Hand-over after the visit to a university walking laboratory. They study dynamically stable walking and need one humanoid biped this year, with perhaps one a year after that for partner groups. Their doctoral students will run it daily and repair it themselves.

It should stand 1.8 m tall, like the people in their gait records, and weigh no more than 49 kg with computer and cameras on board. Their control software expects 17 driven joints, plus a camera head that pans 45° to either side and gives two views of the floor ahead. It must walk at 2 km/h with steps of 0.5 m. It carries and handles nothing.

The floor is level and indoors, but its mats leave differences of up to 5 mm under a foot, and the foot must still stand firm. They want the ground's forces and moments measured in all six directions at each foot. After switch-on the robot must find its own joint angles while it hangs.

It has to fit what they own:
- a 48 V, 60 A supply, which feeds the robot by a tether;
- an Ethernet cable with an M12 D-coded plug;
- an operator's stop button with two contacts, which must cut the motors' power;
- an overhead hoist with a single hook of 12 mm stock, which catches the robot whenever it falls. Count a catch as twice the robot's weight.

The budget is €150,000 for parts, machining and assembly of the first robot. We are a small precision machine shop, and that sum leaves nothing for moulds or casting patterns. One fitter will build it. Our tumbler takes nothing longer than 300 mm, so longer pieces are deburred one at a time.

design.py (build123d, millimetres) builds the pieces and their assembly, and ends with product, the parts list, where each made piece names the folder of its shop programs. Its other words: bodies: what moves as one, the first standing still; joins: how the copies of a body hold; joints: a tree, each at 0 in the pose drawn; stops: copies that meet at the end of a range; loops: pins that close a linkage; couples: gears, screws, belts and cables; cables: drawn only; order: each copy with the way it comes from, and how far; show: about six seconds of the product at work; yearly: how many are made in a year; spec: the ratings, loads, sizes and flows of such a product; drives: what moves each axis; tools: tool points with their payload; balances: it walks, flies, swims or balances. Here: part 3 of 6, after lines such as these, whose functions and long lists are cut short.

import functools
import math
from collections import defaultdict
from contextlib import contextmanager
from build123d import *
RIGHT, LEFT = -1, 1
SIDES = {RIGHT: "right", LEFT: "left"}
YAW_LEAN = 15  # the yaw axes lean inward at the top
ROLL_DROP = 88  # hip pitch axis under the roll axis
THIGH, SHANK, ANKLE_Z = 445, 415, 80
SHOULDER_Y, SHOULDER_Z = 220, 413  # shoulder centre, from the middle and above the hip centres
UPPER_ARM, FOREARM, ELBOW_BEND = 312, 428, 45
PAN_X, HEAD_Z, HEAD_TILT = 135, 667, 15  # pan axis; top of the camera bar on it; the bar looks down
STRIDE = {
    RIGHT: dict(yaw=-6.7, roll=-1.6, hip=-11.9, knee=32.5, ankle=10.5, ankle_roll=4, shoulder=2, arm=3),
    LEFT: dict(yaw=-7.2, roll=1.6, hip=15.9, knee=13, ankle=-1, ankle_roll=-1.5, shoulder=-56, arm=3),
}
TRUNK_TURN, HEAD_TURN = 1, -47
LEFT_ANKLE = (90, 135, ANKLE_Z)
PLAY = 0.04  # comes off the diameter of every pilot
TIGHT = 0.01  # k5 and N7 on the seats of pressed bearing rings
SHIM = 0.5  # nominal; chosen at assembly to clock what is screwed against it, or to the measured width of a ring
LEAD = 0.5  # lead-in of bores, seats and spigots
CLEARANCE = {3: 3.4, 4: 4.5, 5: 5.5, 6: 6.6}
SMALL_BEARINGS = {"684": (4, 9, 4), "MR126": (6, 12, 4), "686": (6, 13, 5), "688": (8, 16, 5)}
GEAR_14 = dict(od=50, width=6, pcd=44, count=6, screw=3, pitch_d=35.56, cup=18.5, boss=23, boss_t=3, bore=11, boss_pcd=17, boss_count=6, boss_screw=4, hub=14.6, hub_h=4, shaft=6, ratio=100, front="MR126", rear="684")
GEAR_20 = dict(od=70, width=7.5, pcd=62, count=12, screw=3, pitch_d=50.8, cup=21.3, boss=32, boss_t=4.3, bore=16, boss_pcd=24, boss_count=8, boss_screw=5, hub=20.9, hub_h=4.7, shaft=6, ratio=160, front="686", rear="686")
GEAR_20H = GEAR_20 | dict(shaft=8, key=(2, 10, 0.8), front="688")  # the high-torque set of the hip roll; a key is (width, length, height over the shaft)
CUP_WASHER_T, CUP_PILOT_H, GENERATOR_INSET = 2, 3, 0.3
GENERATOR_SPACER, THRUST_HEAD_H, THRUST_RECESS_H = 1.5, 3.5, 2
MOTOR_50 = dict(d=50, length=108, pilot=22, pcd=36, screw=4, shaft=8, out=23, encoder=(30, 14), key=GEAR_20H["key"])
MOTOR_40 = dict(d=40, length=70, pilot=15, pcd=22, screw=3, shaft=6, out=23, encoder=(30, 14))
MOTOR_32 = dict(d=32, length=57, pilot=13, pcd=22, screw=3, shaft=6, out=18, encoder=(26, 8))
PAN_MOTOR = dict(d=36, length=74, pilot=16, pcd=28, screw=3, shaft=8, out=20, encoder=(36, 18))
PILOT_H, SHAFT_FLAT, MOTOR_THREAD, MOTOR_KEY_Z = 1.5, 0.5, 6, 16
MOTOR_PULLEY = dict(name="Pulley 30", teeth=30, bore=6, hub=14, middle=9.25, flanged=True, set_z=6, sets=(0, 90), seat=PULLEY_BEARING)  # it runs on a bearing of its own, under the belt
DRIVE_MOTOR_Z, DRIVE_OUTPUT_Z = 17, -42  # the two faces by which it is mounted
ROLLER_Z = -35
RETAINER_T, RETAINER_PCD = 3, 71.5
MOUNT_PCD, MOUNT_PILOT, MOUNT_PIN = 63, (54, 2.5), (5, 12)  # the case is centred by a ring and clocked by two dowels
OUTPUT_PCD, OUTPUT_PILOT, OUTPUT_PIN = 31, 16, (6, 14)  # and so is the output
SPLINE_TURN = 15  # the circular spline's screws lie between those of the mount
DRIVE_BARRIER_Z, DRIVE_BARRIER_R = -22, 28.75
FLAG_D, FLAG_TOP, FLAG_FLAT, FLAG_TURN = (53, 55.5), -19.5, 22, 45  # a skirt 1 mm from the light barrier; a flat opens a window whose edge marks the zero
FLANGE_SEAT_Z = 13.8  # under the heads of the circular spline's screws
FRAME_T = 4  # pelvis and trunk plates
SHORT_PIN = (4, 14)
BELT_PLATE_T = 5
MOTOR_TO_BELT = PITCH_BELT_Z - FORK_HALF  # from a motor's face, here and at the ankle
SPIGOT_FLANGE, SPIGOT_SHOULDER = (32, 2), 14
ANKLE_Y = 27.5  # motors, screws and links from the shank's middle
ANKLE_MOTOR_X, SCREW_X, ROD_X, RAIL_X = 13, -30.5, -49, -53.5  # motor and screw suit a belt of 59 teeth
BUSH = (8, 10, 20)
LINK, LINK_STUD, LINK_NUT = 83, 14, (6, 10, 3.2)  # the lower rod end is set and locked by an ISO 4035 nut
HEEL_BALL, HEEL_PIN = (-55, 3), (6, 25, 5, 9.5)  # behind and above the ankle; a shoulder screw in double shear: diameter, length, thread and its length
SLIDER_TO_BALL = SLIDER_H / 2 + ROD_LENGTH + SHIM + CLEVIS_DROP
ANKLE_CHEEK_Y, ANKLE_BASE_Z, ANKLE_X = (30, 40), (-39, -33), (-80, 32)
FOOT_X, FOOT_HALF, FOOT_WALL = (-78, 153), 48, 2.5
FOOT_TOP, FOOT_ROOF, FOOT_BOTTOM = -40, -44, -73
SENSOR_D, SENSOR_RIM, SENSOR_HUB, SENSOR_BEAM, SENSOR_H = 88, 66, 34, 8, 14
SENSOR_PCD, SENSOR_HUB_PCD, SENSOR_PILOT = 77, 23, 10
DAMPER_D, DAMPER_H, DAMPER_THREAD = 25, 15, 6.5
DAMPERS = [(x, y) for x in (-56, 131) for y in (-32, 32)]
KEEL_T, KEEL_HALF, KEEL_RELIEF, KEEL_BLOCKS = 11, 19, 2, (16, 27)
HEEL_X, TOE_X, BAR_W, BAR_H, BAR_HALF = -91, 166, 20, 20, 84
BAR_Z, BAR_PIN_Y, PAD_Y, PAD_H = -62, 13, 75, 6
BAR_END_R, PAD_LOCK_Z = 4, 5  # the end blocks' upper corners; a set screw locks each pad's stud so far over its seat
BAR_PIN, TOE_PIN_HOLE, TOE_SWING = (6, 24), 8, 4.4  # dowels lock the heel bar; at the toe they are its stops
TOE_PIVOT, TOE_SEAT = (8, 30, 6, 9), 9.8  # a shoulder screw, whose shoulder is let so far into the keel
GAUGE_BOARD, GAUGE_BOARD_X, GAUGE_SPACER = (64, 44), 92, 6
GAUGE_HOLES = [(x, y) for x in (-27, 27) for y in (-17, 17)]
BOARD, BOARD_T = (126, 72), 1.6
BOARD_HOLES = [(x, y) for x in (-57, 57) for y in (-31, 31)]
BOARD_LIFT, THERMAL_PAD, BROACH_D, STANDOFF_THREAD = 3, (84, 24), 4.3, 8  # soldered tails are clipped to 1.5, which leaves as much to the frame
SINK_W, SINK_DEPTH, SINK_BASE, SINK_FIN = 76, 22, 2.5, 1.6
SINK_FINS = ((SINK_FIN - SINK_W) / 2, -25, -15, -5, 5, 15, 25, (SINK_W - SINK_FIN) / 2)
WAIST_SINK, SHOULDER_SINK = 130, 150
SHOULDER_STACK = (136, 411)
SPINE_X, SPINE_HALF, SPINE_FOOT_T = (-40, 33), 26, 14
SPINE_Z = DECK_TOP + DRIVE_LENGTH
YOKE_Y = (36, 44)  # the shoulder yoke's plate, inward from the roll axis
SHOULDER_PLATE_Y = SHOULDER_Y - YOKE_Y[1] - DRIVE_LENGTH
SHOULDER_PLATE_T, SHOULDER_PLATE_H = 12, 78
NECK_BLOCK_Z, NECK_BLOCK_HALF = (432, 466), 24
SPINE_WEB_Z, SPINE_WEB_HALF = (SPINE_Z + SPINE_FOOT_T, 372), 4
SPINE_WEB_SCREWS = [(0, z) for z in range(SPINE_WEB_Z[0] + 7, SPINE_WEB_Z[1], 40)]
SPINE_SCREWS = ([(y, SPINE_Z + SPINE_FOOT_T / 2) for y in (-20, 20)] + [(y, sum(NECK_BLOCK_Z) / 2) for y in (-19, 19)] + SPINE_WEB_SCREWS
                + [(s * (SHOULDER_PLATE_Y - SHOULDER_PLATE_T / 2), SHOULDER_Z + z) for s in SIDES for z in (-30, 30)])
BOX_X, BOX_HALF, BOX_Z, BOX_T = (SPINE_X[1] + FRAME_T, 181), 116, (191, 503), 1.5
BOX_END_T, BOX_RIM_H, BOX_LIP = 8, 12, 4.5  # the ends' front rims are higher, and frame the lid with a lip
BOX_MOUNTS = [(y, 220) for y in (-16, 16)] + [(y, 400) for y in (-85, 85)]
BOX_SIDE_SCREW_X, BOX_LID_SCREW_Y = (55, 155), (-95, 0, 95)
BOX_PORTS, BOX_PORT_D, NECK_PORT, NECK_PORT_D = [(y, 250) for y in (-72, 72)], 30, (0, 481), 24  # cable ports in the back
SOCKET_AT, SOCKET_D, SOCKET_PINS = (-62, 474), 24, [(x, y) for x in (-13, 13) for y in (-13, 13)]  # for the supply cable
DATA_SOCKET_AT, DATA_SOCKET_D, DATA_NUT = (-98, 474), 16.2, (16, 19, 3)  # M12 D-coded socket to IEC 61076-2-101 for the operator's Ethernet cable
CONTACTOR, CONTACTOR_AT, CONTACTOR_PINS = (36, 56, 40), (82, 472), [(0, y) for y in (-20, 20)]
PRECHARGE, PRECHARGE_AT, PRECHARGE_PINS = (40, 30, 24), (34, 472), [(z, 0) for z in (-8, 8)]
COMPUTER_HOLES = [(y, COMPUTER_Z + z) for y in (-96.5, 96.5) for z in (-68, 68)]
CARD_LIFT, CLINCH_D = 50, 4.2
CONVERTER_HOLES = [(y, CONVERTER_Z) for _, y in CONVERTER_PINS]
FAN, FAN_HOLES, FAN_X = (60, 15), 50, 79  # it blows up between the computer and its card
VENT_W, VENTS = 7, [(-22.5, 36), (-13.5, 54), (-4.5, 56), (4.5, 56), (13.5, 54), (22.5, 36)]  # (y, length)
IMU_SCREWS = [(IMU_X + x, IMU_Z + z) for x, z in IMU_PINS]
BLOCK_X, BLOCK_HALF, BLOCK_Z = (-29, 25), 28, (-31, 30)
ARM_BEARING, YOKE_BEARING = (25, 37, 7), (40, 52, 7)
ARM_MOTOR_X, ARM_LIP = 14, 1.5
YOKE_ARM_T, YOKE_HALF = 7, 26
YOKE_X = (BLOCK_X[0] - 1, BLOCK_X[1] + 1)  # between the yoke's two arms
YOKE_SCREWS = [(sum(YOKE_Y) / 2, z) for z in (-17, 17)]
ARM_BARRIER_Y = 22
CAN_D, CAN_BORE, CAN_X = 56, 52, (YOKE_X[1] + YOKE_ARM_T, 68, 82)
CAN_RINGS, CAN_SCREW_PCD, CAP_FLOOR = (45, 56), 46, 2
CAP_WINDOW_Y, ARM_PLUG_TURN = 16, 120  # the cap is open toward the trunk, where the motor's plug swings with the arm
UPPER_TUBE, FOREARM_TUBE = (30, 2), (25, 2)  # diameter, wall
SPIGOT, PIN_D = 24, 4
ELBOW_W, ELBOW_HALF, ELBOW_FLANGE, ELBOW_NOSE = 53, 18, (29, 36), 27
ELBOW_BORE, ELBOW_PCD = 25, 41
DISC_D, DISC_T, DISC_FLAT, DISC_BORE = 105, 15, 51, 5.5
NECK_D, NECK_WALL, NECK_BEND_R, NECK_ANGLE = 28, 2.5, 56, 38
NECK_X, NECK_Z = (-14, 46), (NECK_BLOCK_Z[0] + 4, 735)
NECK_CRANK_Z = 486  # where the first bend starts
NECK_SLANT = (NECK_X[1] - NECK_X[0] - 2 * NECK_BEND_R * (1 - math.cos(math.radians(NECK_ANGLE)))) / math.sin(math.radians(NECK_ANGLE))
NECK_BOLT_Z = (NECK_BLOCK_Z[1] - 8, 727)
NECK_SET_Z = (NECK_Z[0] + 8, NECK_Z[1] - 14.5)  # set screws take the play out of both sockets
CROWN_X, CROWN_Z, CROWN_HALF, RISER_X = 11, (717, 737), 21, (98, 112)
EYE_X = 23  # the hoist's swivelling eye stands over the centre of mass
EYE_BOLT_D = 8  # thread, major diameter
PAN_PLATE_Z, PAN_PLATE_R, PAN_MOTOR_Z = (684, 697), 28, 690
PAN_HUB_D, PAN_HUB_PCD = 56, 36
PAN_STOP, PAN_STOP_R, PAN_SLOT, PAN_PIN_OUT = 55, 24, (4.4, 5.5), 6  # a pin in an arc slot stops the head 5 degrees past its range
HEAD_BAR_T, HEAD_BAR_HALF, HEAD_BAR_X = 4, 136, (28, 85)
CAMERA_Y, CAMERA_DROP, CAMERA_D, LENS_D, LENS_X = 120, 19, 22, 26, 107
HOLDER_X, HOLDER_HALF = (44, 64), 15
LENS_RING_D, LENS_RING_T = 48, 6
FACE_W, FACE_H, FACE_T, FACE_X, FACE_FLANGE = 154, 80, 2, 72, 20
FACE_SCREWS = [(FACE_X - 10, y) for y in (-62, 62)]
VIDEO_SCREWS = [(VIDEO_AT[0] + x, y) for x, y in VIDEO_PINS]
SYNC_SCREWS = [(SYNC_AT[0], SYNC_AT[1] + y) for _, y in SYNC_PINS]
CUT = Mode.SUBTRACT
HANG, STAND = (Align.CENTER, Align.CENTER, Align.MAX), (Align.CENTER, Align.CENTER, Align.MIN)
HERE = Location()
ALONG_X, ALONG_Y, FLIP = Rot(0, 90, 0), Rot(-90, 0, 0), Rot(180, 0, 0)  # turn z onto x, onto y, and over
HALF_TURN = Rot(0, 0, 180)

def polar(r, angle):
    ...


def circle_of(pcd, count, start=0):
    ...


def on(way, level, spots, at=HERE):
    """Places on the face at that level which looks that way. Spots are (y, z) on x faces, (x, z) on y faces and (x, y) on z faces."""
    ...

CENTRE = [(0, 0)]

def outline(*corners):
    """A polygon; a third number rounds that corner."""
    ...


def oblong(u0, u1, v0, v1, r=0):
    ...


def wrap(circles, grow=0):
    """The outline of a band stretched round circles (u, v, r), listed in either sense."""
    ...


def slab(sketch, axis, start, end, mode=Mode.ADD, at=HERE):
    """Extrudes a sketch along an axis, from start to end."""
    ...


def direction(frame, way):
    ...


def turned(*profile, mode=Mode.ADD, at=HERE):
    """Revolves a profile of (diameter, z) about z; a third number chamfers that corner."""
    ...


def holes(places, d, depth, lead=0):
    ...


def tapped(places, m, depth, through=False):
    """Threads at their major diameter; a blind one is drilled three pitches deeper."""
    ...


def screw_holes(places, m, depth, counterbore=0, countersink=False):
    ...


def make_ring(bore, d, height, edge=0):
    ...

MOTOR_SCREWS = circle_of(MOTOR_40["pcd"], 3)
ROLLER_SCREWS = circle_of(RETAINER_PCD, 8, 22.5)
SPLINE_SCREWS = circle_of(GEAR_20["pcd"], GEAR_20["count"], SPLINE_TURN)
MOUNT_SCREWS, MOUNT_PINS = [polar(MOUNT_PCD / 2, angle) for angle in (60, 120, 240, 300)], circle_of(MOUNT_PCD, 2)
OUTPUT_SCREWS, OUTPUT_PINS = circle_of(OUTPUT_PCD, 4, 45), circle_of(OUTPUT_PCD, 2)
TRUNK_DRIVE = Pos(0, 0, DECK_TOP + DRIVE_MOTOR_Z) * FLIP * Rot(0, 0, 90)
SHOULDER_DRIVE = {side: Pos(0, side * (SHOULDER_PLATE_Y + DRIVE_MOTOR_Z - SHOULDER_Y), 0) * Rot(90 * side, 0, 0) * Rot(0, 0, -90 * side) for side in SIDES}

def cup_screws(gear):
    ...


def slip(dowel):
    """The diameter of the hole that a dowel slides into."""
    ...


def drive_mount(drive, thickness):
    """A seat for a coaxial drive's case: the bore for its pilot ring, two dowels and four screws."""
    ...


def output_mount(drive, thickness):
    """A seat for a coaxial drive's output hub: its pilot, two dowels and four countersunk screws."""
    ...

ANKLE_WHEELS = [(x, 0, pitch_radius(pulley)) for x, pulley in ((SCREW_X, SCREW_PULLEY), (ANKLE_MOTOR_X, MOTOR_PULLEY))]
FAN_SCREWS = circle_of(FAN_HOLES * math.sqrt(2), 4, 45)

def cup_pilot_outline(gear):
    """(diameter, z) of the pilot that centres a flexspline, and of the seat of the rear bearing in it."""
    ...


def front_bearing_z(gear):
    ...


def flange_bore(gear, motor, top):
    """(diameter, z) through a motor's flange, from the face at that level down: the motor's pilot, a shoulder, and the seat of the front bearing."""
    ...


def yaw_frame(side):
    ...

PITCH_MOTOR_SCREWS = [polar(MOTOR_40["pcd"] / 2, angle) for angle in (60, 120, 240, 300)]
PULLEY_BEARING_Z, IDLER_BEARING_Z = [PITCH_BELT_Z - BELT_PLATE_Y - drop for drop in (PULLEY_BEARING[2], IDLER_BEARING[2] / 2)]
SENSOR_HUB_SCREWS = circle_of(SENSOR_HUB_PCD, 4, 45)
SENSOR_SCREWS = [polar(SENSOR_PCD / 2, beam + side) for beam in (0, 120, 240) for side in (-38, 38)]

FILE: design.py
def make_force_sensor():
    """One piece: a hub, three bending beams, and a rim in which a slot leaves a thin membrane at the end of each beam."""
    low, top = FOOT_ROOF - SENSOR_H, FOOT_ROOF
    with BuildPart() as sensor:
        turned((0, low), (SENSOR_D, low), (SENSOR_D, top), (0, top))
        with BuildSketch() as windows:
            Circle(SENSOR_RIM / 2)
            Circle(SENSOR_HUB / 2, mode=CUT)
            with PolarLocations(SENSOR_RIM / 4, 3):
                Rectangle(SENSOR_RIM / 2 + 2, SENSOR_BEAM, mode=CUT)
            fillet(windows.vertices(), 3.2)
            with PolarLocations(SENSOR_RIM / 2 + 4.5, 3):
                SlotOverall(26, 4.8, rotation=90)
        extrude(amount=low, mode=CUT)
        holes(on("+z", top, CENTRE), SENSOR_RIM + 6, 2)
        turned((0, top - 2), (SENSOR_HUB, top - 2), (SENSOR_HUB, ANKLE_BASE_Z[0]), (SENSOR_PILOT - PLAY, ANKLE_BASE_Z[0]), (SENSOR_PILOT - PLAY, ANKLE_BASE_Z[0] + 3, LEAD), (0, ANKLE_BASE_Z[0] + 3))
        tapped(on("+z", ANKLE_BASE_Z[0], SENSOR_HUB_SCREWS), 5, 12)
        tapped(on("+z", top, SENSOR_SCREWS), 4, SENSOR_H, through=True)
    return sensor.part


GAUGE_SCREWS = [(GAUGE_BOARD_X + x, y) for x, y in GAUGE_HOLES]
FOOT_PORT, FOOT_PORT_D = (52, 0), 8  # for the strain gauges' lead


def make_foot_plate():
    """The upper foot plate, a channel open below."""
    roof = FOOT_TOP - FOOT_ROOF
    with BuildPart() as foot:
        slab(oblong(-FOOT_HALF, FOOT_HALF, FOOT_BOTTOM, FOOT_TOP), "x", *FOOT_X)
        slab(oblong(FOOT_WALL - FOOT_HALF, FOOT_HALF - FOOT_WALL, FOOT_BOTTOM, FOOT_ROOF), "x", *FOOT_X, CUT)
        holes(on("+z", FOOT_TOP, CENTRE), SENSOR_HUB + 4, roof)
        screw_holes(on("+z", FOOT_TOP, SENSOR_SCREWS), 4, roof, countersink=True)
        screw_holes(on("+z", FOOT_TOP, DAMPERS), 6, roof, countersink=True)
        tapped(on("+z", FOOT_TOP, GAUGE_SCREWS), 3, roof, through=True)
        holes(on("+z", FOOT_TOP, [FOOT_PORT]), FOOT_PORT_D, roof)
    return foot.part


KEEL_X = (HEEL_X + BAR_W / 2, TOE_X - BAR_W / 2 - 0.1)
KEEL_TOP = FOOT_ROOF - DAMPER_H
BAR_PINS = [(y, BAR_Z) for y in (-BAR_PIN_Y, BAR_PIN_Y)]


def make_keel():
    """The lower foot plate: it hangs on the dampers, carries the heel bar fast and the toe bar on a pivot."""
    (rear, front), wide, low = KEEL_X, DAMPERS[1][1] + 12, KEEL_TOP - KEEL_T
    flank = [(rear, KEEL_HALF), (rear + 9, wide, 6), (DAMPERS[0][0] + 13, wide, 6), (DAMPERS[0][0] + 33, KEEL_HALF, 12), (DAMPERS[2][0] - 33, KEEL_HALF, 12), (DAMPERS[2][0] - 13, wide, 6), (front - 9, wide, 6), (front, KEEL_HALF)]
    with BuildPart() as keel:
        slab(outline(*[(x, -y, *r) for x, y, *r in flank], *flank[::-1]), "z", low, KEEL_TOP)
        slab(wrap([(0, 0, SENSOR_D / 2 + 2), (DAMPERS[2][0] - 62, 0, SENSOR_D / 2 + 2)]), "z", KEEL_TOP - KEEL_RELIEF, KEEL_TOP, CUT)  # room under the sensor for the dampers' travel
        for x0, x1 in ((rear, rear + KEEL_BLOCKS[0]), (front - KEEL_BLOCKS[1], front)):
            slab(oblong(x0, x1, 1 - KEEL_HALF, KEEL_HALF - 1), "z", KEEL_TOP, BAR_Z + BAR_H / 2)
        screw_holes(on("-z", low, DAMPERS), 6, KEEL_T, countersink=True)
        holes(on("+x", front, [(0, BAR_Z)]), TOE_PIVOT[0], TOE_SEAT, 0.3)
        tapped(on("-x", rear, [(0, BAR_Z)]) + on("+x", front - TOE_SEAT, [(0, BAR_Z)]), 6, 12)
        holes(on("-x", rear, BAR_PINS) + on("+x", front, BAR_PINS), BAR_PIN[0], BAR_PIN[1] / 2 + 1)
    return keel.part


PAD_Z_SEAT = PAD_H - ANKLE_Z - BAR_Z
PAD_LOCKS = [(y, PAD_Z_SEAT + PAD_LOCK_Z) for y in (-PAD_Y, PAD_Y)]


def foot_bar(bore, pin_holes):
    """The origin is the middle of the bar."""
    w, h = BAR_W / 2, BAR_H / 2
    with BuildPart() as bar:
        slab(oblong(-w, w, -h, h), "y", -BAR_HALF, BAR_HALF)
        for y in (-PAD_Y, PAD_Y):
            y0, y1, top = y - (BAR_HALF - PAD_Y), y + (BAR_HALF - PAD_Y), h + BAR_END_R
            slab(outline((y0, PAD_Z_SEAT), (y1, PAD_Z_SEAT), (y1, top, BAR_END_R), (y0, top, BAR_END_R)), "x", -w, w)
        for y0, y1 in ((-62, -22), (22, 62)):  # hollow from below
            slab(oblong(3.5 - w, w - 3.5, y0, y1, 6.4), "z", -h, 3, CUT)
        holes(on("+x", w, CENTRE), bore, BAR_W, LEAD)
        holes(on("+x", w, [(y, 0) for y, _ in BAR_PINS]), pin_holes, BAR_W, 0.3)
        tapped(on("-z", PAD_Z_SEAT, [(0, y) for y in (-PAD_Y, PAD_Y)]), 4, 10)
        tapped(on("+x", w, PAD_LOCKS), 3, w, through=True)
    return bar.part


def make_foot_bar():
    """The toe bar, which rocks on a bush."""
    return foot_bar(BUSH[1], TOE_PIN_HOLE)


def make_heel_bar():
    return foot_bar(CLEARANCE[6], slip(BAR_PIN))


def circuit_board(size, mounts, d=3.2):
    with BuildPart() as board:
        slab(oblong(-size[0] / 2, size[0] / 2, -size[1] / 2, size[1] / 2), "z", 0, BOARD_T)
        holes(on("+z", BOARD_T, mounts), d, BOARD_T)
    return board.part


def make_gauge_board():
    return circuit_board(GAUGE_BOARD, GAUGE_HOLES)


# ================================================================ amplifier stacks
def make_amplifier_board():
    return circuit_board(BOARD, BOARD_HOLES, BROACH_D)


def sink_section():
    w = SINK_W / 2
    comb = [corner for y in SINK_FINS for corner in ((y - SINK_FIN / 2, SINK_BASE), (y - SINK_FIN / 2, SINK_DEPTH), (y + SINK_FIN / 2, SINK_DEPTH), (y + SINK_FIN / 2, SINK_BASE))]
    return [(-w, 0), (w, 0)] + comb[1:-1][::-1]


def heat_sink(length):
    with BuildPart() as sink:
        slab(outline(*sink_section()), "x", -length / 2, length / 2)
        screw_holes(on("+z", SINK_BASE, BOARD_HOLES), 3, SINK_BASE)
    return sink.part


def make_waist_heat_sink():
    return heat_sink(WAIST_SINK)


def make_shoulder_heat_sink():
    return heat_sink(SHOULDER_SINK)


# ================================================================ trunk
def spine_holes(spots):
    tapped(on("-x", SPINE_X[0], spots) + on("+x", SPINE_X[1], spots), 4, 9)


def make_spine_foot():
    with BuildPart() as foot:
        slab(oblong(*SPINE_X, -SPINE_HALF, SPINE_HALF), "z", SPINE_Z, SPINE_Z + SPINE_FOOT_T)
        output_mount(TRUNK_DRIVE, SPINE_FOOT_T)
        spine_holes(SPINE_SCREWS[:2])
    return foot.part


def spine_plate(shoulder):
    """A T-shaped wall of the trunk; shoulder is the left half of its upper outline."""
    half = [(SPINE_HALF, SPINE_Z), (SPINE_HALF, 300, 30), *shoulder, (NECK_BLOCK_HALF + 14, SHOULDER_Z + SHOULDER_PLATE_H / 2, 8), (NECK_BLOCK_HALF, NECK_BLOCK_Z[1])]
    slab(outline(*half, *[(-y, z, *r) for y, z, *r in half[::-1]]), "x", 0, FRAME_T)
    slab(oblong(-60, 60, SPINE_WEB_Z[1] + 4, NECK_BLOCK_Z[0] - 5, 12), "x", 0, FRAME_T, CUT)


def make_front_spine_plate():
    with BuildPart() as plate:
        spine_plate([(SHOULDER_PLATE_Y - 0.2, SHOULDER_Z - SHOULDER_PLATE_H / 2, 4), (SHOULDER_PLATE_Y - 0.2, SHOULDER_Z + SHOULDER_PLATE_H / 2, 3)])
        screw_holes(on("+x", FRAME_T, SPINE_SCREWS), 4, FRAME_T, countersink=True)
        tapped(on("+x", FRAME_T, BOX_MOUNTS), 4, FRAME_T, through=True)
    return plate.part


def make_rear_spine_plate():
    """Its two wings carry the shoulder stacks."""
    (y, z), w, h = SHOULDER_STACK, SINK_W / 2, 68
    with BuildPart() as plate:
        spine_plate([(y - w, z - h, 12), (y + w, z - h, 3), (y + w, z + h, 3), (y - w, z + h, 3), (y - w, SHOULDER_Z + SHOULDER_PLATE_H / 2, 8)])
        screw_holes(on("-x", 0, SPINE_SCREWS), 4, FRAME_T, countersink=True)
        tapped(on("+x", FRAME_T, [(s * y + v, z + u) for s in SIDES for u, v in BOARD_HOLES]), 3, FRAME_T, through=True)
    return plate.part


def make_spine_web():
    """Stands on the foot and makes an I-beam of the two spine plates; it carries the attitude sensor."""
    with BuildPart() as web:
        slab(oblong(*SPINE_X, *SPINE_WEB_Z), "y", -SPINE_WEB_HALF, SPINE_WEB_HALF)
        spine_holes(SPINE_WEB_SCREWS)
        screw_holes(on("+y", SPINE_WEB_HALF, IMU_SCREWS), 3, 2 * SPINE_WEB_HALF)
    return web.part


def make_shoulder_plate():
    """Carries a shoulder pitch drive; the origin lies on that axis, in the plate's middle."""
    t = SHOULDER_PLATE_T / 2
    with BuildPart() as plate:
        slab(oblong(*SPINE_X, -SHOULDER_PLATE_H / 2, SHOULDER_PLATE_H / 2), "y", -t, t)
        drive_mount(Pos(0, SHOULDER_Y - SHOULDER_PLATE_Y + t, 0) * SHOULDER_DRIVE[LEFT], SHOULDER_PLATE_T)
        spine_holes([(0, z - SHOULDER_Z) for _, z in SPINE_SCREWS[-2:]])
    return plate.part


def neck_bolt_hole(x, z, half):
    """A cross bolt through the neck tube, which hangs the robot on the hoist."""
    screw_holes(on("-y", -half, [(x, z)]), 5, half)
    tapped(on("+y", half, [(x, z)]), 5, half, through=True)


def make_neck_block():
    with BuildPart() as block:
        slab(oblong(*SPINE_X, -NECK_BLOCK_HALF, NECK_BLOCK_HALF), "z", *NECK_BLOCK_Z)
        holes(on("+z", NECK_BLOCK_Z[1], [(NECK_X[0], 0)]), NECK_D + 0.2, NECK_BLOCK_Z[1] - NECK_Z[0], LEAD)
        slab(oblong(6, SPINE_X[1] - 5, -14, 14, 6.5), "z", *NECK_BLOCK_Z, CUT)  # cable way
        neck_bolt_hole(NECK_X[0], NECK_BOLT_Z[0], NECK_BLOCK_HALF)
        tapped(on("-y", -NECK_BLOCK_HALF, [(NECK_X[0], NECK_SET_Z[0])]), 5, NECK_BLOCK_HALF, through=True)
        spine_holes(SPINE_SCREWS[2:4])
    return block.part

BOX_END_Z = (BOX_Z[0] + BOX_END_T / 2, BOX_Z[1] - BOX_END_T / 2)
BOX_SIDE_SCREWS = [(x, z) for x in BOX_SIDE_SCREW_X for z in BOX_END_Z]
BOX_LID_SCREW_Z = (BOX_LIP + BOX_RIM_H) / 2  # from the end's outer face
BOX_LID_SCREWS = [(y, z) for y in BOX_LID_SCREW_Y for z in (BOX_Z[0] + BOX_LID_SCREW_Z, BOX_Z[1] - BOX_LID_SCREW_Z)]
BOX_INSIDE, BOX_FRONT = BOX_HALF - BOX_T, BOX_X[1] - BOX_T
BOX_BACK = BOX_X[0] + BOX_T
SOCKET_HOLES = [(SOCKET_AT[0] + y, SOCKET_AT[1] + z) for z, y in SOCKET_PINS]
CONTACTOR_HOLES = [(CONTACTOR_AT[0] + y, CONTACTOR_AT[1]) for _, y in CONTACTOR_PINS]
PRECHARGE_HOLES = [(PRECHARGE_AT[0], PRECHARGE_AT[1] + z) for z, _ in PRECHARGE_PINS]
UNIT_HOLES = CONVERTER_HOLES + CONTACTOR_HOLES + PRECHARGE_HOLES + SOCKET_HOLES
BOX_BACK_HOLES = [(BOX_MOUNTS, CLEARANCE[4]), (COMPUTER_HOLES, CLINCH_D), (UNIT_HOLES, CLEARANCE[3]), (BOX_PORTS, BOX_PORT_D), ([NECK_PORT], NECK_PORT_D),
                  ([SOCKET_AT], SOCKET_D), ([DATA_SOCKET_AT], DATA_SOCKET_D)]


def make_chest_shell():
    """Back and sides of the chest box, folded from one sheet."""
    with BuildPart() as shell:
        slab(outline((BOX_X[1], -BOX_HALF), (BOX_X[1], BOX_HALF), (BOX_X[0], BOX_HALF, 2 * BOX_T), (BOX_X[0], -BOX_HALF, 2 * BOX_T)), "z", *BOX_Z)
        slab(outline((BOX_X[1], -BOX_INSIDE), (BOX_X[1], BOX_INSIDE), (BOX_BACK, BOX_INSIDE, BOX_T), (BOX_BACK, -BOX_INSIDE, BOX_T)), "z", *BOX_Z, CUT)
        for spots, d in BOX_BACK_HOLES:
            holes(on("-x", BOX_X[0], spots), d, BOX_T)
        screw_holes(on("+y", BOX_HALF, BOX_SIDE_SCREWS), 3, 2 * BOX_HALF)
    return shell.part


def make_chest_end():
    """Top or bottom of the chest box, with vents; its outer face is z = 0 and its pocket opens upward."""
    with BuildPart() as end:
        slab(outline((BOX_FRONT, -BOX_INSIDE), (BOX_FRONT, BOX_INSIDE), (BOX_BACK, BOX_INSIDE, 2), (BOX_BACK, -BOX_INSIDE, 2)), "z", 0, BOX_END_T)
        slab(oblong(BOX_BACK + 4, BOX_FRONT - 10, 10 - BOX_INSIDE, BOX_INSIDE - 10, 10), "z", BOX_T, BOX_END_T, CUT)
        slab(outline((BOX_FRONT - 10, 0), (BOX_X[1], 0), (BOX_X[1], BOX_LIP), (BOX_FRONT, BOX_LIP), (BOX_FRONT, BOX_RIM_H), (BOX_FRONT - 10, BOX_RIM_H)), "y", -BOX_INSIDE, BOX_INSIDE)
        slab(oblong(FAN_X - FAN[0] / 2, FAN_X + FAN[0] / 2, -FAN[0] / 2, FAN[0] / 2, 4), "z", BOX_T, 3)  # seat of the fan
        with BuildSketch():
            for y, length in VENTS:
                with Locations((FAN_X, y)):
                    SlotOverall(length, VENT_W)
        extrude(amount=3, mode=CUT)
        tapped(on("+z", 3, [(FAN_X + x, y) for x, y in FAN_SCREWS]), 3, 3, through=True)
        middle = BOX_END_T / 2
        tapped(on("+x", BOX_FRONT, [(y, BOX_LID_SCREW_Z) for y in BOX_LID_SCREW_Y]), 3, 6.5)
        tapped(on("+y", BOX_INSIDE, [(x, middle) for x in BOX_SIDE_SCREW_X]) + on("-y", -BOX_INSIDE, [(x, middle) for x in BOX_SIDE_SCREW_X]), 3, 6.5)
    return end.part


def make_chest_lid():
    with BuildPart() as lid:
        slab(oblong(0.2 - BOX_INSIDE, BOX_INSIDE - 0.2, BOX_Z[0] + BOX_LIP + 0.2, BOX_Z[1] - BOX_LIP - 0.2, 1), "x", 0, BOX_T)
        screw_holes(on("+x", BOX_T, BOX_LID_SCREWS), 3, BOX_T)
    return lid.part


# ================================================================ arms
def tube_spigot(tube, at):
    """A spigot from z = 0 down that is glued and cross-pinned in an arm tube."""
    d = tube[0] - 2 * tube[1] - 0.2
    turned((0, 0), (d, 0), (d, -SPIGOT, LEAD), (0, -SPIGOT), at=at)
    holes(on("+x", d / 2, [(0, -SPIGOT / 2)], at), PIN_D, d)


def make_shoulder_yoke():
    """The plate lies toward +y, on the shoulder pitch hub; the rear arm holds the flexspline's hub."""
    rear = YOKE_X[0] - YOKE_ARM_T
    with BuildPart() as yoke:
        slab(outline((YOKE_Y[1], -YOKE_HALF), (YOKE_Y[1], YOKE_HALF), (-YOKE_HALF, YOKE_HALF, YOKE_HALF - 0.5), (-YOKE_HALF, -YOKE_HALF, YOKE_HALF - 0.5)), "x", rear, YOKE_X[0])
        slab(oblong(*YOKE_Y, -YOKE_HALF, YOKE_HALF), "x", rear, YOKE_X[1])
        output_mount(SHOULDER_DRIVE[RIGHT], YOKE_Y[1] - YOKE_Y[0])
        holes(on("-x", rear, CENTRE), 10, YOKE_ARM_T)
        screw_holes(on("-z", rear, cup_screws(GEAR_14), ALONG_X), GEAR_14["boss_screw"], YOKE_ARM_T)
        tapped(on("-x", rear, [(ARM_BARRIER_Y, 0)]), 4, YOKE_ARM_T, through=True)
        tapped(on("+x", YOKE_X[1], YOKE_SCREWS), 4, 8)
    return yoke.part


CAN_SCREWS = circle_of(CAN_SCREW_PCD, 3, 30)


def make_yoke_arm():
    """The yoke's front arm: a spigot for the block's bearing, and another for the motor can."""
    x0, x1, seat = YOKE_X[1], CAN_X[0], BLOCK_X[1] - YOKE_BEARING[2]
    with BuildPart() as arm:
        slab(wrap([(0, 0, CAN_D / 2), (YOKE_Y[1] - 2, 2 - YOKE_HALF, 2), (YOKE_Y[1] - 2, YOKE_HALF - 2, 2)]), "x", x0, x1)
        turned((0, seat), (YOKE_BEARING[0] + TIGHT, seat, LEAD), (YOKE_BEARING[0] + TIGHT, BLOCK_X[1]), (43.5, BLOCK_X[1]), (43.5, x0), (0, x0), at=ALONG_X)
        turned((0, x1), (CAN_BORE - PLAY, x1), (CAN_BORE - PLAY, x1 + 6, LEAD), (0, x1 + 6), at=ALONG_X)
        tapped(on("+z", x1 + 6, CAN_SCREWS, ALONG_X), 3, 8)
        holes(on("-x", seat, CENTRE), MOTOR_32["d"] + 3, 30)
        screw_holes(on("+x", x1, YOKE_SCREWS), 4, YOKE_ARM_T)
    return arm.part


def make_shoulder_block():
    """Houses the roll gear and swings with the arm."""
    (rear, front), (low, top) = BLOCK_X, BLOCK_Z
    with BuildPart() as block:
        slab(outline((-BLOCK_HALF, low, 6), (BLOCK_HALF, low, 6), (BLOCK_HALF, top, 15), (-BLOCK_HALF, top, 15)), "x", rear, front)
        holes(on("+x", front, CENTRE), YOKE_BEARING[1] - TIGHT, YOKE_BEARING[2], LEAD)
        holes(on("+x", front, CENTRE), GEAR_14["od"], front)
        holes(on("+x", 0, CENTRE), ARM_BEARING[1] - TIGHT, -rear - ARM_LIP, LEAD)
        holes(on("+x", 0, CENTRE), ARM_BEARING[1] - 3.5, -rear)
        tapped(on("+z", 0, circle_of(GEAR_14["pcd"], GEAR_14["count"]), ALONG_X), 3, 8)
        for y in (-BLOCK_HALF, BLOCK_HALF - 1.5):  # two shallow flutes in each flank
            for z in (-14, 8):
                slab(oblong(rear + 9, front - 12, z - 4, z + 4, 3.2), "y", y, y + 1.5, CUT)
        holes(on("-x", rear, [(s * ARM_BARRIER_Y, 0) for s in SIDES]), 3.5, 2)  # zero marks for the light barrier
        tube_spigot(UPPER_TUBE, Pos(0, 0, low))
    return block.part


def make_arm_hub():
    rear, seat, face = YOKE_X[0], BLOCK_X[0] + ARM_LIP + ARM_BEARING[2], -GEAR_14["cup"]
    with BuildPart() as hub:
        turned((0, rear - 4), (10 - PLAY, rear - 4, LEAD), (10 - PLAY, rear), (ARM_BEARING[0] + TIGHT, rear, LEAD), (ARM_BEARING[0] + TIGHT, seat), (28.5, seat), (28.5, face - 0.8), (GEAR_14["boss"], face - 0.8),
               (GEAR_14["boss"], face), *cup_pilot_outline(GEAR_14))
        tapped(on("+z", face, cup_screws(GEAR_14)), GEAR_14["boss_screw"], face - rear, through=True)
    return hub.part


def make_arm_motor_flange():
    low, top = GEAR_14["width"], ARM_MOTOR_X
    with BuildPart() as flange:
        turned((38, low + 1), (38, low), (GEAR_14["od"] - PLAY, low, LEAD), (GEAR_14["od"] - PLAY, top), *flange_bore(GEAR_14, MOTOR_32, top))
        screw_holes(on("+z", top, circle_of(GEAR_14["pcd"], GEAR_14["count"])), 3, top - low)
        screw_holes(on("-z", low + 1, MOTOR_SCREWS), 3, top - low, counterbore=3)
    return flange.part


def make_motor_can():
    with BuildPart() as can:
        turned((CAN_BORE, CAN_X[0], 0.3), (CAN_D, CAN_X[0]), (CAN_D, CAN_X[1]), (CAN_BORE, CAN_X[1], 0.3))
        for z in CAN_RINGS:
            turned((CAN_D - 1, z - 1), (CAN_D, z - 1), (CAN_D, z + 1), (CAN_D - 1, z + 1), mode=CUT)
    return can.part


def make_can_cap():
    """Three long screws draw it and the can onto the yoke arm."""
    spigot, bore, mouth, floor = CAN_BORE - PLAY, CAN_BORE - 2, CAN_X[1] - 3, CAN_X[2] - CAP_FLOOR
    with BuildPart() as cap:
        turned((0, CAN_X[2]), (CAN_D + 1, CAN_X[2], 1), (CAN_D + 1, CAN_X[1]), (spigot, CAN_X[1]), (spigot, mouth, 0.3), (bore, mouth), (bore, floor), (0, floor))
        slab(oblong(-CAN_D, CAN_D, CAP_WINDOW_Y, CAN_D), "z", mouth, floor, CUT)
        screw_holes(on("+z", CAN_X[2], CAN_SCREWS), 3, CAP_FLOOR)
    return cap.part


UPPER_TUBE_LENGTH = UPPER_ARM + BLOCK_Z[0] - ELBOW_FLANGE[1]
PLUG_COLLAR = 2
FOREARM_TUBE_LENGTH = FOREARM - ELBOW_FLANGE[1] - DISC_FLAT - SHIM - PLUG_COLLAR


def arm_tube(tube, length):
    with BuildPart() as arm:
        Cylinder(tube[0] / 2, length, align=HANG)
        Cylinder(tube[0] / 2 - tube[1], length, align=HANG, mode=CUT)
        holes(on("+x", tube[0] / 2, [(0, -SPIGOT / 2), (0, SPIGOT / 2 - length)]), PIN_D, tube[0])
    return arm.part


def make_upper_arm_tube():
    return arm_tube(UPPER_TUBE, UPPER_TUBE_LENGTH)


def make_forearm_tube():
    return arm_tube(FOREARM_TUBE, FOREARM_TUBE_LENGTH)


def elbow_half(tube):
    """Half of a lapped elbow: its tube leaves upward, its lug lies toward +y."""
    w = ELBOW_W / 2
    slab(outline((-w, ELBOW_FLANGE[1]), (-w, -10), (-10, -ELBOW_NOSE), (10, -ELBOW_NOSE), (w, -10), (w, ELBOW_FLANGE[1])), "y", 0, ELBOW_HALF)
    slab(oblong(-w, w, *ELBOW_FLANGE), "y", -ELBOW_HALF, 0)
    holes(on("-y", 0, CENTRE), ELBOW_BORE, ELBOW_HALF, LEAD)
    tube_spigot(tube, Pos(0, 0, ELBOW_FLANGE[1]) * FLIP)


def make_upper_elbow():
    with BuildPart() as elbow:
        elbow_half(UPPER_TUBE)
        tapped(on("-y", 0, circle_of(ELBOW_PCD, 4, ELBOW_BEND)), 4, 10)
    return elbow.part


def make_lower_elbow():
    with BuildPart() as elbow:
        elbow_half(FOREARM_TUBE)
        screw_holes(on("+y", ELBOW_HALF, circle_of(ELBOW_PCD, 4)), 4, ELBOW_HALF, counterbore=6)
    return elbow.part


def make_elbow_sleeve():
    return make_ring(ELBOW_BORE - 3, ELBOW_BORE + 0.06, 2 * ELBOW_HALF - 2, LEAD)


def make_disc_plug():
    """Closes the forearm tube, with an M10 stud for the disc; the spigot hangs from z = 0."""
    with BuildPart() as plug:
        tube_spigot(FOREARM_TUBE, HERE)
        turned((0, 0), (FOREARM_TUBE[0], 0), (FOREARM_TUBE[0], PLUG_COLLAR, LEAD), (7.8, PLUG_COLLAR), (7.8, PLUG_COLLAR + 3), (10, PLUG_COLLAR + 3), (10, PLUG_COLLAR + 18, 1.1), (0, PLUG_COLLAR + 18))
    return plug.part


def make_arm_disc():
    """The mass that balances the legs' swing."""
    with BuildPart() as disc:
        turned((0, -DISC_T / 2), (DISC_D, -DISC_T / 2, 1), (DISC_D, DISC_T / 2, 1), (0, DISC_T / 2))
        slab(oblong(DISC_FLAT, DISC_D, -DISC_D / 2, DISC_D / 2), "z", -DISC_T, DISC_T, CUT)
        tapped(on("+x", DISC_FLAT, CENTRE), 10, 20)
        holes(on("+z", DISC_T / 2, CENTRE), DISC_BORE, DISC_T)
    return disc.part


# ================================================================ neck and head
NECK_BEND_RUN, NECK_BEND_RISE = NECK_BEND_R * (1 - math.cos(math.radians(NECK_ANGLE))), NECK_BEND_R * math.sin(math.radians(NECK_ANGLE))
NECK_CRANK_H = 2 * NECK_BEND_RISE + NECK_SLANT * math.cos(math.radians(NECK_ANGLE))


def make_neck_tube():
    (x0, x1), (z0, z1), top = NECK_X, NECK_Z, NECK_CRANK_Z + NECK_CRANK_H
    with BuildPart() as tube:
        with BuildLine(Plane.XZ):
            Line((x0, z0), (x0, NECK_CRANK_Z))
            RadiusArc((x0, NECK_CRANK_Z), (x0 + NECK_BEND_RUN, NECK_CRANK_Z + NECK_BEND_RISE), NECK_BEND_R)
            Line((x0 + NECK_BEND_RUN, NECK_CRANK_Z + NECK_BEND_RISE), (x1 - NECK_BEND_RUN, top - NECK_BEND_RISE))
            RadiusArc((x1 - NECK_BEND_RUN, top - NECK_BEND_RISE), (x1, top), -NECK_BEND_R)
            Line((x1, top), (x1, z1))
        with BuildSketch(Plane.XY.offset(z0)):
            with Locations((x0, 0)):
                Circle(NECK_D / 2)
                Circle(NECK_D / 2 - NECK_WALL, mode=CUT)
        sweep()
        screw_holes(on("-y", -NECK_D, list(zip(NECK_X, NECK_BOLT_Z))), 5, 2 * NECK_D)
    return tube.part


PAN_SCREWS = [(PAN_X + x, y) for x, y in circle_of(PAN_MOTOR["pcd"], 3)]


def make_head_bracket():
    """Crown plate on the neck, riser, and the plate of the pan motor."""
    with BuildPart() as bracket:
        slab(outline((CROWN_X, -CROWN_HALF, 14), (RISER_X[1], -CROWN_HALF), (RISER_X[1], CROWN_HALF), (CROWN_X, CROWN_HALF, 14)), "z", *CROWN_Z)
        slab(oblong(*RISER_X, -CROWN_HALF, CROWN_HALF), "z", PAN_PLATE_Z[0], CROWN_Z[0])
        slab(wrap([(PAN_X, 0, PAN_PLATE_R), (RISER_X[1], CROWN_HALF - 1, 1), (RISER_X[1], 1 - CROWN_HALF, 1)]), "z", *PAN_PLATE_Z)
        holes(on("-z", CROWN_Z[0], [(NECK_X[1], 0)]), NECK_D + 0.2, NECK_Z[1] - CROWN_Z[0], LEAD)
        neck_bolt_hole(NECK_X[1], NECK_BOLT_Z[1], CROWN_HALF)
        tapped(on("+y", CROWN_HALF, [(NECK_X[1], NECK_SET_Z[1])]), 4, CROWN_HALF, through=True)
        tapped(on("+z", CROWN_Z[1], [(EYE_X, 0)]), EYE_BOLT_D, CROWN_Z[1] - CROWN_Z[0], through=True)
        holes(on("-z", PAN_PLATE_Z[0], [(PAN_X - PAN_STOP_R, 0)]), SHORT_PIN[0], SHORT_PIN[1] - PAN_PIN_OUT + 1)
        holes(on("+z", PAN_PLATE_Z[1], [(PAN_X, 0)]), PAN_MOTOR["d"] + 0.6, PAN_PLATE_Z[1] - PAN_MOTOR_Z)
        holes(on("+z", PAN_MOTOR_Z, [(PAN_X, 0)]), PAN_MOTOR["pilot"], 10, 0.3)
        screw_holes(on("-z", PAN_PLATE_Z[0], PAN_SCREWS), 3, PAN_MOTOR_Z - PAN_PLATE_Z[0], countersink=True)
    return bracket.part


PAN_HUB_TOP = PAN_PLATE_Z[0] - 1 - HEAD_Z
PAN_HUB_SCREWS = [polar(PAN_HUB_PCD / 2, angle) for angle in (0, 105, 255)]
PAN_SET_Z = PAN_HUB_TOP - 6


def make_pan_hub():
    """Its slanted underside tips the camera bar; the origin is where the pan axis leaves it."""
    slant = Rot(0, HEAD_TILT, 0)
    with BuildPart() as hub:
        turned((PAN_MOTOR["shaft"], -10), (PAN_HUB_D, -10), (PAN_HUB_D, PAN_HUB_TOP, LEAD), (PAN_MOTOR["shaft"], PAN_HUB_TOP, LEAD))
        slab(oblong(-PAN_HUB_D, PAN_HUB_D, -PAN_HUB_D, PAN_HUB_D), "z", -30, 0, CUT, slant)
        tapped(on("-z", 0, PAN_HUB_SCREWS, slant), 4, 7.5)
        with BuildSketch(Plane.XY.offset(PAN_HUB_TOP)):
            SlotArc(Edge.make_circle(PAN_STOP_R, start_angle=180 - PAN_STOP, end_angle=180 + PAN_STOP), PAN_SLOT[0])
        extrude(amount=-PAN_SLOT[1], mode=CUT)
        holes(on("+x", PAN_HUB_D / 2, [(0, PAN_SET_Z)]), 4.5, 14)
        tapped(on("+x", PAN_HUB_D / 2 - 14, [(0, PAN_SET_Z)]), 4, 11, through=True)
    return hub.part


HOLDER_SCREWS = [(sum(HOLDER_X) / 2, y) for y in (-11, 11)]


def make_camera_bar():
    (rear, front), w = HEAD_BAR_X, HEAD_BAR_HALF
    half = [(front, w, 6), (rear, w, 6), (rear - 12, 50, 20), (-29, 22, 18)]
    with BuildPart() as bar:
        slab(outline(*[(x, -y, r) for x, y, r in half[::-1]], *half), "z", -HEAD_BAR_T, 0)
        screw_holes(on("-z", -HEAD_BAR_T, PAN_HUB_SCREWS), 4, HEAD_BAR_T, countersink=True)
        screw_holes(on("+z", 0, [(x, s * CAMERA_Y + y) for s in SIDES for x, y in HOLDER_SCREWS] + VIDEO_SCREWS + SYNC_SCREWS), 3, HEAD_BAR_T)
        tapped(on("+z", 0, FACE_SCREWS), 3, HEAD_BAR_T, through=True)
    return bar.part


HOLDER_LOW = -CAMERA_DROP - 18


def make_camera_holder():
    with BuildPart() as holder:
        slab(outline((-HOLDER_HALF, HOLDER_LOW, 4), (HOLDER_HALF, HOLDER_LOW, 4), (HOLDER_HALF, -HEAD_BAR_T), (-HOLDER_HALF, -HEAD_BAR_T)), "x", *HOLDER_X)
        holes(on("+x", HOLDER_X[1], [(0, -CAMERA_DROP)]), CAMERA_D + 0.1, HOLDER_X[1] - HOLDER_X[0], LEAD)
        tapped(on("+z", -HEAD_BAR_T, HOLDER_SCREWS), 3, 5.5)
        tapped(on("-z", HOLDER_LOW, [(sum(HOLDER_X) / 2, 0)]), 4, 10, through=True)
    return holder.part


def make_lens_ring():
    return make_ring(LENS_D - 7.9, LENS_RING_D, LENS_RING_T, 1)


FACE_BEND = 90 - HEAD_TILT


def make_face_plate():
    """In the camera bar's frame: a flange under the bar, and the plate that hangs plumb from it."""
    top, r = -HEAD_BAR_T, FACE_T
    centre = (FACE_X, top - FACE_T - r)
    at = lambda radius, angle, run=0: tuple(c + a + b for c, a, b in zip(centre, polar(radius, angle), polar(run, angle - 90)))
    with BuildPart() as plate:
        with BuildSketch(mode=Mode.PRIVATE) as section:
            with BuildLine():
                Polyline(at(r, 90), at(r, 90, -FACE_FLANGE), at(r + FACE_T, 90, -FACE_FLANGE), at(r + FACE_T, 90))
                RadiusArc(at(r + FACE_T, 90), at(r + FACE_T, HEAD_TILT), r + FACE_T)
                Polyline(at(r + FACE_T, HEAD_TILT), at(r + FACE_T, HEAD_TILT, FACE_H), at(r, HEAD_TILT, FACE_H), at(r, HEAD_TILT))
                RadiusArc(at(r, HEAD_TILT), at(r, 90), -r)
            make_face()
        slab(section.sketch, "y", -FACE_W / 2, FACE_W / 2)
        screw_holes(on("+z", top, FACE_SCREWS), 3, FACE_T)
    return plate.part


def leg_frames(pelvis, side):
    """Yaw bracket, hip barrel, thigh, shank, ankle cross and foot."""
    angle = STRIDE[side]
    yaw = pelvis * yaw_frame(side) * Rot(0, 0, angle["yaw"])
    barrel = yaw * Rot(angle["roll"] - side * YAW_LEAN, 0, 0) * Pos(0, 0, -ROLL_DROP)
    thigh = barrel * Rot(0, -angle["hip"], 0)
    shank = thigh * Pos(0, 0, -THIGH) * Rot(0, angle["knee"], 0)
    cross = shank * Pos(0, 0, -SHANK) * Rot(angle["ankle_roll"], 0, 0)
    return yaw, barrel, thigh, shank, cross, cross * Rot(0, -angle["ankle"], 0)


def slider_z(ankle, roll, edge):
    """Height of a slider on the shank at these ankle angles."""
    ball = (Pos(0, 0, -SHANK) * Rot(roll, 0, 0) * Rot(0, -ankle, 0) * Pos(HEEL_BALL[0], edge * ANKLE_Y, HEEL_BALL[1])).position
    return ball.Z + math.sqrt(LINK**2 - (ball.X - ROD_X) ** 2 - (ball.Y - edge * ANKLE_Y) ** 2) + SLIDER_TO_BALL


PELVIS = Pos(LEFT_ANKLE) * leg_frames(HERE, LEFT)[-1].inverse()
TRUNK = PELVIS * Rot(0, 0, TRUNK_TURN)
HEAD = TRUNK * Pos(PAN_X, 0, HEAD_Z) * Rot(0, 0, HEAD_TURN)
CAMERA_BAR = HEAD * Rot(0, HEAD_TILT, 0)
NECK_SLANT_FRAME = TRUNK * Pos(sum(NECK_X) / 2, 0, NECK_CRANK_Z + NECK_CRANK_H / 2) * Rot(0, NECK_ANGLE, 0)

# Ranges from the upright stance; roll and yaw count outward.
RANGES = dict(trunk=(-30, 30), yaw=(-15, 30), roll=(-20, 30), hip=(-30, 80), knee=(0, 80), ankle=(-20, 45), ankle_roll=(-20, 20), shoulder=(-60, 60), arm=(0, 45), head=(-50, 50))
# Ratings: rated and peak N m, degrees a second. The 40 mm motor gives 0.197 N m lasting, 0.72 N m at the bridges' 12 A, and 7000 rpm.
COAXIAL = (20, 72, 240)  # 160 to 1 at 65 %
HIP_ROLL = (43, 116, 170)  # the 50 mm motor gives 0.42 N m lasting, 1.12 N m at 12 A, and 4600 rpm; 160 to 1 at 65 %
TWIN = (44, 150, 260)  # two motors, 48 to 30 and 100 to 1 at 70 %
ANKLE_PITCH, ANKLE_ROLL = (46, 168, 300), (23, 84, 300)  # two screws of lead 2.5 at 85 %, on levers of 55 and 27.5; the two axes share this force
ARM_ROLL = (5.9, 28, 360)  # 0.085 N m, 100 to 1 at 70 %; a jumper on the board limits the current to 8 A, the gear's peak
PAN = (1.5, 2.2, 180)

# ================================================================ the assembly sheet: places, bodies, joins and steps
PLACES, BODIES = defaultdict(list), defaultdict(list, pelvis=[])
JOINS, JOINTS, COUPLES, LOOPS, STOPS, DRIVES, ORDER = [], [], [], [], [], [], []
OPEN_STEPS = [ORDER]
SCREW_STANDARDS = {"Cap": "ISO4762", "Button": "ISO7380", "Countersunk": "ISO10642", "Set": "ISO4026"}
SCREW_NAMES, PLUGS, STACKS, DRIVE_FRAMES = {}, {}, {}, {}


def xyz(vector):
    return [round(value, 5) for value in vector]


def copy(piece, body, place):
    PLACES[piece].append(place)
    BODIES[body].append(f"{piece}-{len(PLACES[piece])}")
    return BODIES[body][-1]


def step(copies, frame=None, way="+z", travel=60, **how):
    """One step of the assembly: the copies come from that way of the frame."""
    OPEN_STEPS[-1].append({"put": list(copies), **({"from": xyz(direction(frame, way)), "travel": travel} if frame else {}), **how})


def first(piece, body, place):
    step([copy(piece, body, place)])
    return BODIES[body][-1]


def put(piece, body, place, way="+z", travel=60):
    step([copy(piece, body, place)], place, way, travel)
    return BODIES[body][-1]


def put_all(piece, body, places, way="+z", travel=60):
    names = [copy(piece, body, place) for place in places]
    step(names, places[0], way, travel)
    return names


def screws(kind, m, length, body, places):
    piece = f"{kind} screw M{m}x{length}"
    SCREW_NAMES[piece] = f"{SCREW_STANDARDS[kind]} M{m}x{length}"
    return put_all(piece, body, places, "+z", length + 30)


@contextmanager
def group(name, frame=None, way="+z", travel=100):
    """What is built aside and then put in as one."""
    steps = []
    OPEN_STEPS.append(steps)
    yield
    OPEN_STEPS.pop()
    OPEN_STEPS[-1].append({"group": name, "steps": steps})
    step(["@" + name], frame, way, travel)


def join(a, b, how="press"):
    JOINS.append([a, b, how])


def dowels(size, body, faces, inside, piece):
    """Dowels that are pressed so deep into these faces of a piece; gives the last."""
    for pin in put_all("Dowel {}x{}".format(*size), body, [face * Pos(0, 0, -inside) for face in faces]):
        join(pin, piece)
    return pin


def key(size, body, shaft, d, z):
    put("Key {}x{}".format(*size), body, shaft * Pos(d / 2 + size[2] - size[0], 0, z), "+x", 20)


def bearing(piece, outer_body, inner_body, place, way="+z", travel=60):
    rings = [copy(f"{piece} outer ring", outer_body, place), copy(f"{piece} inner ring", inner_body, place)]
    step(rings, place, way, travel)
    return rings


def motor(piece, body, rotor, place, turn=0, plug=0):
    """The motor comes shaft first; its rotor is a body of its own. The shaft's flat and the plug are turned so far."""
    PLUGS[rotor] = place * Rot(0, 0, plug)
    parts = [copy(piece, body, PLUGS[rotor]), copy(f"{piece} shaft", rotor, place * Rot(0, 0, turn))]
    step(parts, place, "-z", 120)
    return parts


def set_screw(m, length, body, shaft, d, z):
    """It bears on the flat of a shaft."""
    screws("Set", m, length, body, on("+x", d / 2 - SHAFT_FLAT + length, [(0, z)], shaft))


def hinge(name, parent, child, frame, way, **more):
    JOINTS.append({"name": name, "type": "hinge", "on": parent, "moves": child, "at": xyz(frame.position), "axis": xyz(direction(frame, way)), **more})


def axis(name, parent, child, frame, way, span, drawn, by, rating, **more):
    hinge(name, parent, child, frame, way, range=[round(end - drawn, 2) for end in span])
    DRIVES.append({"joint": name, "by": by, **dict(zip(("rated", "peak", "speed"), rating)), "brake": False, **more})


def geared(rotor, joint, body, frame, way, ratio, between):
    hinge(rotor, body, rotor, frame, way)
    COUPLES.append({"follows": rotor, "drive": joint, "ratio": ratio, "between": between, "unit": True})


def toward(side, axis_name):
    return ("+" if side > 0 else "-") + axis_name


def flexspline(size, gear, body, frame, length, kind=""):
    """Cup, washer and screws, from the open side."""
    seat = gear["boss_t"] - gear["cup"]
    cup = put(f"Flexspline {size}{kind}", body, frame)
    put(f"Cup washer {size}", body, frame * Pos(0, 0, seat))
    screws("Cap", gear["boss_screw"], length, body, on("+z", seat + CUP_WASHER_T, cup_screws(gear), frame))
    return cup


def rear_bearing(size, gear, body, rotor, frame, seat):
    """It is pressed onto the thrust pin first; a split sleeve under the pin's head then pushes the outer ring into the cup's pilot."""
    name = gear["rear"]
    with group(f"{rotor} thrust bearing", frame, travel=60):
        pin = first(f"Thrust pin {size}", rotor, frame)
        outer, inner = bearing(f"Bearing {name}", body, rotor, frame * Pos(0, 0, CUP_PILOT_H - gear["cup"] - SMALL_BEARINGS[name][2]), "-z")
        join(inner, pin)
    join(outer, seat)


def front_bearing(gear, body, rotor, frame):
    """It slides over the motor's shaft into the flange, and the spacer after it."""
    z = front_bearing_z(gear)
    bearing(f"Bearing {gear['front']}", body, rotor, frame * Pos(0, 0, z), "-z")
    put(f"Generator spacer {gear['shaft']}", rotor, frame * Pos(0, 0, z - GENERATOR_SPACER), "-z")


def coaxial_drive(name, case, output, frame, turned_frame, plug=0, retainer="Bearing retainer", strong=False):
    """Builds one drive; gives its motor and the pair that gears. A strong one has the larger motor and the high-torque set."""
    rotor, DRIVE_FRAMES[name] = f"{name} rotor", frame
    gear, kind, sizes, flange_name, count = (GEAR_20H, "H", MOTOR_50, "Roll motor flange", 6) if strong else (GEAR_20, "", MOTOR_40, "Motor flange", 3)
    first("Drive housing", case, frame)
    bearing("Crossed roller bearing", case, output, frame * Pos(0, 0, ROLLER_Z), "-z")
    put(retainer, case, frame * Pos(0, 0, ROLLER_Z - RETAINER_T), "-z")
    screws("Button", 3, 8, case, on("-z", ROLLER_Z - RETAINER_T, ROLLER_SCREWS, frame))
    with group(f"{name} hub", turned_frame, "-z"):
        dowels(OUTPUT_PIN, output, on("-z", DRIVE_OUTPUT_Z, OUTPUT_PINS, turned_frame), OUTPUT_PIN[1] / 2, first("Output hub", output, turned_frame))
        put("Shim 40", output, turned_frame * Pos(0, 0, ROLLER_Z - SHIM))
    seat = put("Cup seat", output, turned_frame * Rot(0, 0, FLAG_TURN))
    cup = flexspline(20, gear, output, turned_frame, 16, kind)
    rear_bearing(20, gear, output, rotor, frame, seat)
    put(f"Circular spline 20{kind}", case, frame * Rot(0, 0, SPLINE_TURN))
    put("Light barrier", case, on("+x", DRIVE_BARRIER_R, [(0, DRIVE_BARRIER_Z)], frame)[0])
    with group(f"{name} motor", frame):
        dowels(MOUNT_PIN, case, on("+z", DRIVE_MOTOR_Z, MOUNT_PINS, frame), MOUNT_PIN[1] / 2, first(flange_name, case, frame))
        shaft = frame * Pos(0, 0, DRIVE_MOTOR_Z) * FLIP
        parts = motor(f"Motor {sizes['d']}", case, rotor, shaft, plug=plug)
        screws("Cap", sizes["screw"], 10, case, on("-z", gear["width"] + 1 + sizes["screw"], circle_of(sizes["pcd"], count), frame))
        front_bearing(gear, case, rotor, frame)
        if strong:
            key(gear["key"], rotor, shaft * HALF_TURN, gear["shaft"], MOTOR_KEY_Z)
        generator = put(f"Wave generator 20{kind}", rotor, frame, "-z")
        set_screw(3, 6, rotor, frame, gear["shaft"], -gear["hub_h"] / 2)
    screws("Cap", 3, 20, case, on("+z", FLANGE_SEAT_Z, SPLINE_SCREWS, frame))
    return parts, [generator, cup]


def mount_screws(body, frame, thickness):
    screws("Cap", 5, thickness + 8, body, on("+z", DRIVE_MOTOR_Z + thickness, MOUNT_SCREWS, frame))


def pulley(sizes, body, place, way="+z"):
    """Its first set screw bears on the shaft's flat, or on the key."""
    wheel, length = put(sizes["name"], body, place, way), 4 if "key" in sizes else 8
    for turn in sizes["sets"]:
        seat = sizes["bore"] / 2 + (0 if turn else sizes["key"][2] if "key" in sizes else -SHAFT_FLAT)
        screws("Set", 3, length, body, on("+x", seat + length, [(0, sizes["set_z"])], place * Rot(0, 0, turn)))
    return wheel


def belt_motor(body, rotor, face, turn, plug=0):
    """A motor under its plate and the spigot over it, drawn together by four screws; then the pulley on its bearing. Gives motor and pulley."""
    parts, top = motor("Motor 40", body, rotor, face, turn, plug), face * Pos(0, 0, BELT_PLATE_T)
    spigot = put("Pulley spigot", body, top)
    screws("Countersunk", 3, 12, body, on("+z", SPIGOT_FLANGE[1], PITCH_MOTOR_SCREWS, top))
    outer, inner = bearing("Bearing 6801", rotor, body, top * Pos(0, 0, PULLEY_BEARING_Z))
    wheel = pulley(MOTOR_PULLEY, rotor, face * Pos(0, 0, MOTOR_TO_BELT + MOTOR_PULLEY["middle"]) * Rot(0, 0, turn) * FLIP, "-z")
    join(inner, spigot)
    join(outer, wheel)
    return parts, wheel


def belt(piece, body, place):
    step([copy(piece, body, place)], in_place="wound")
    return BODIES[body][-1]
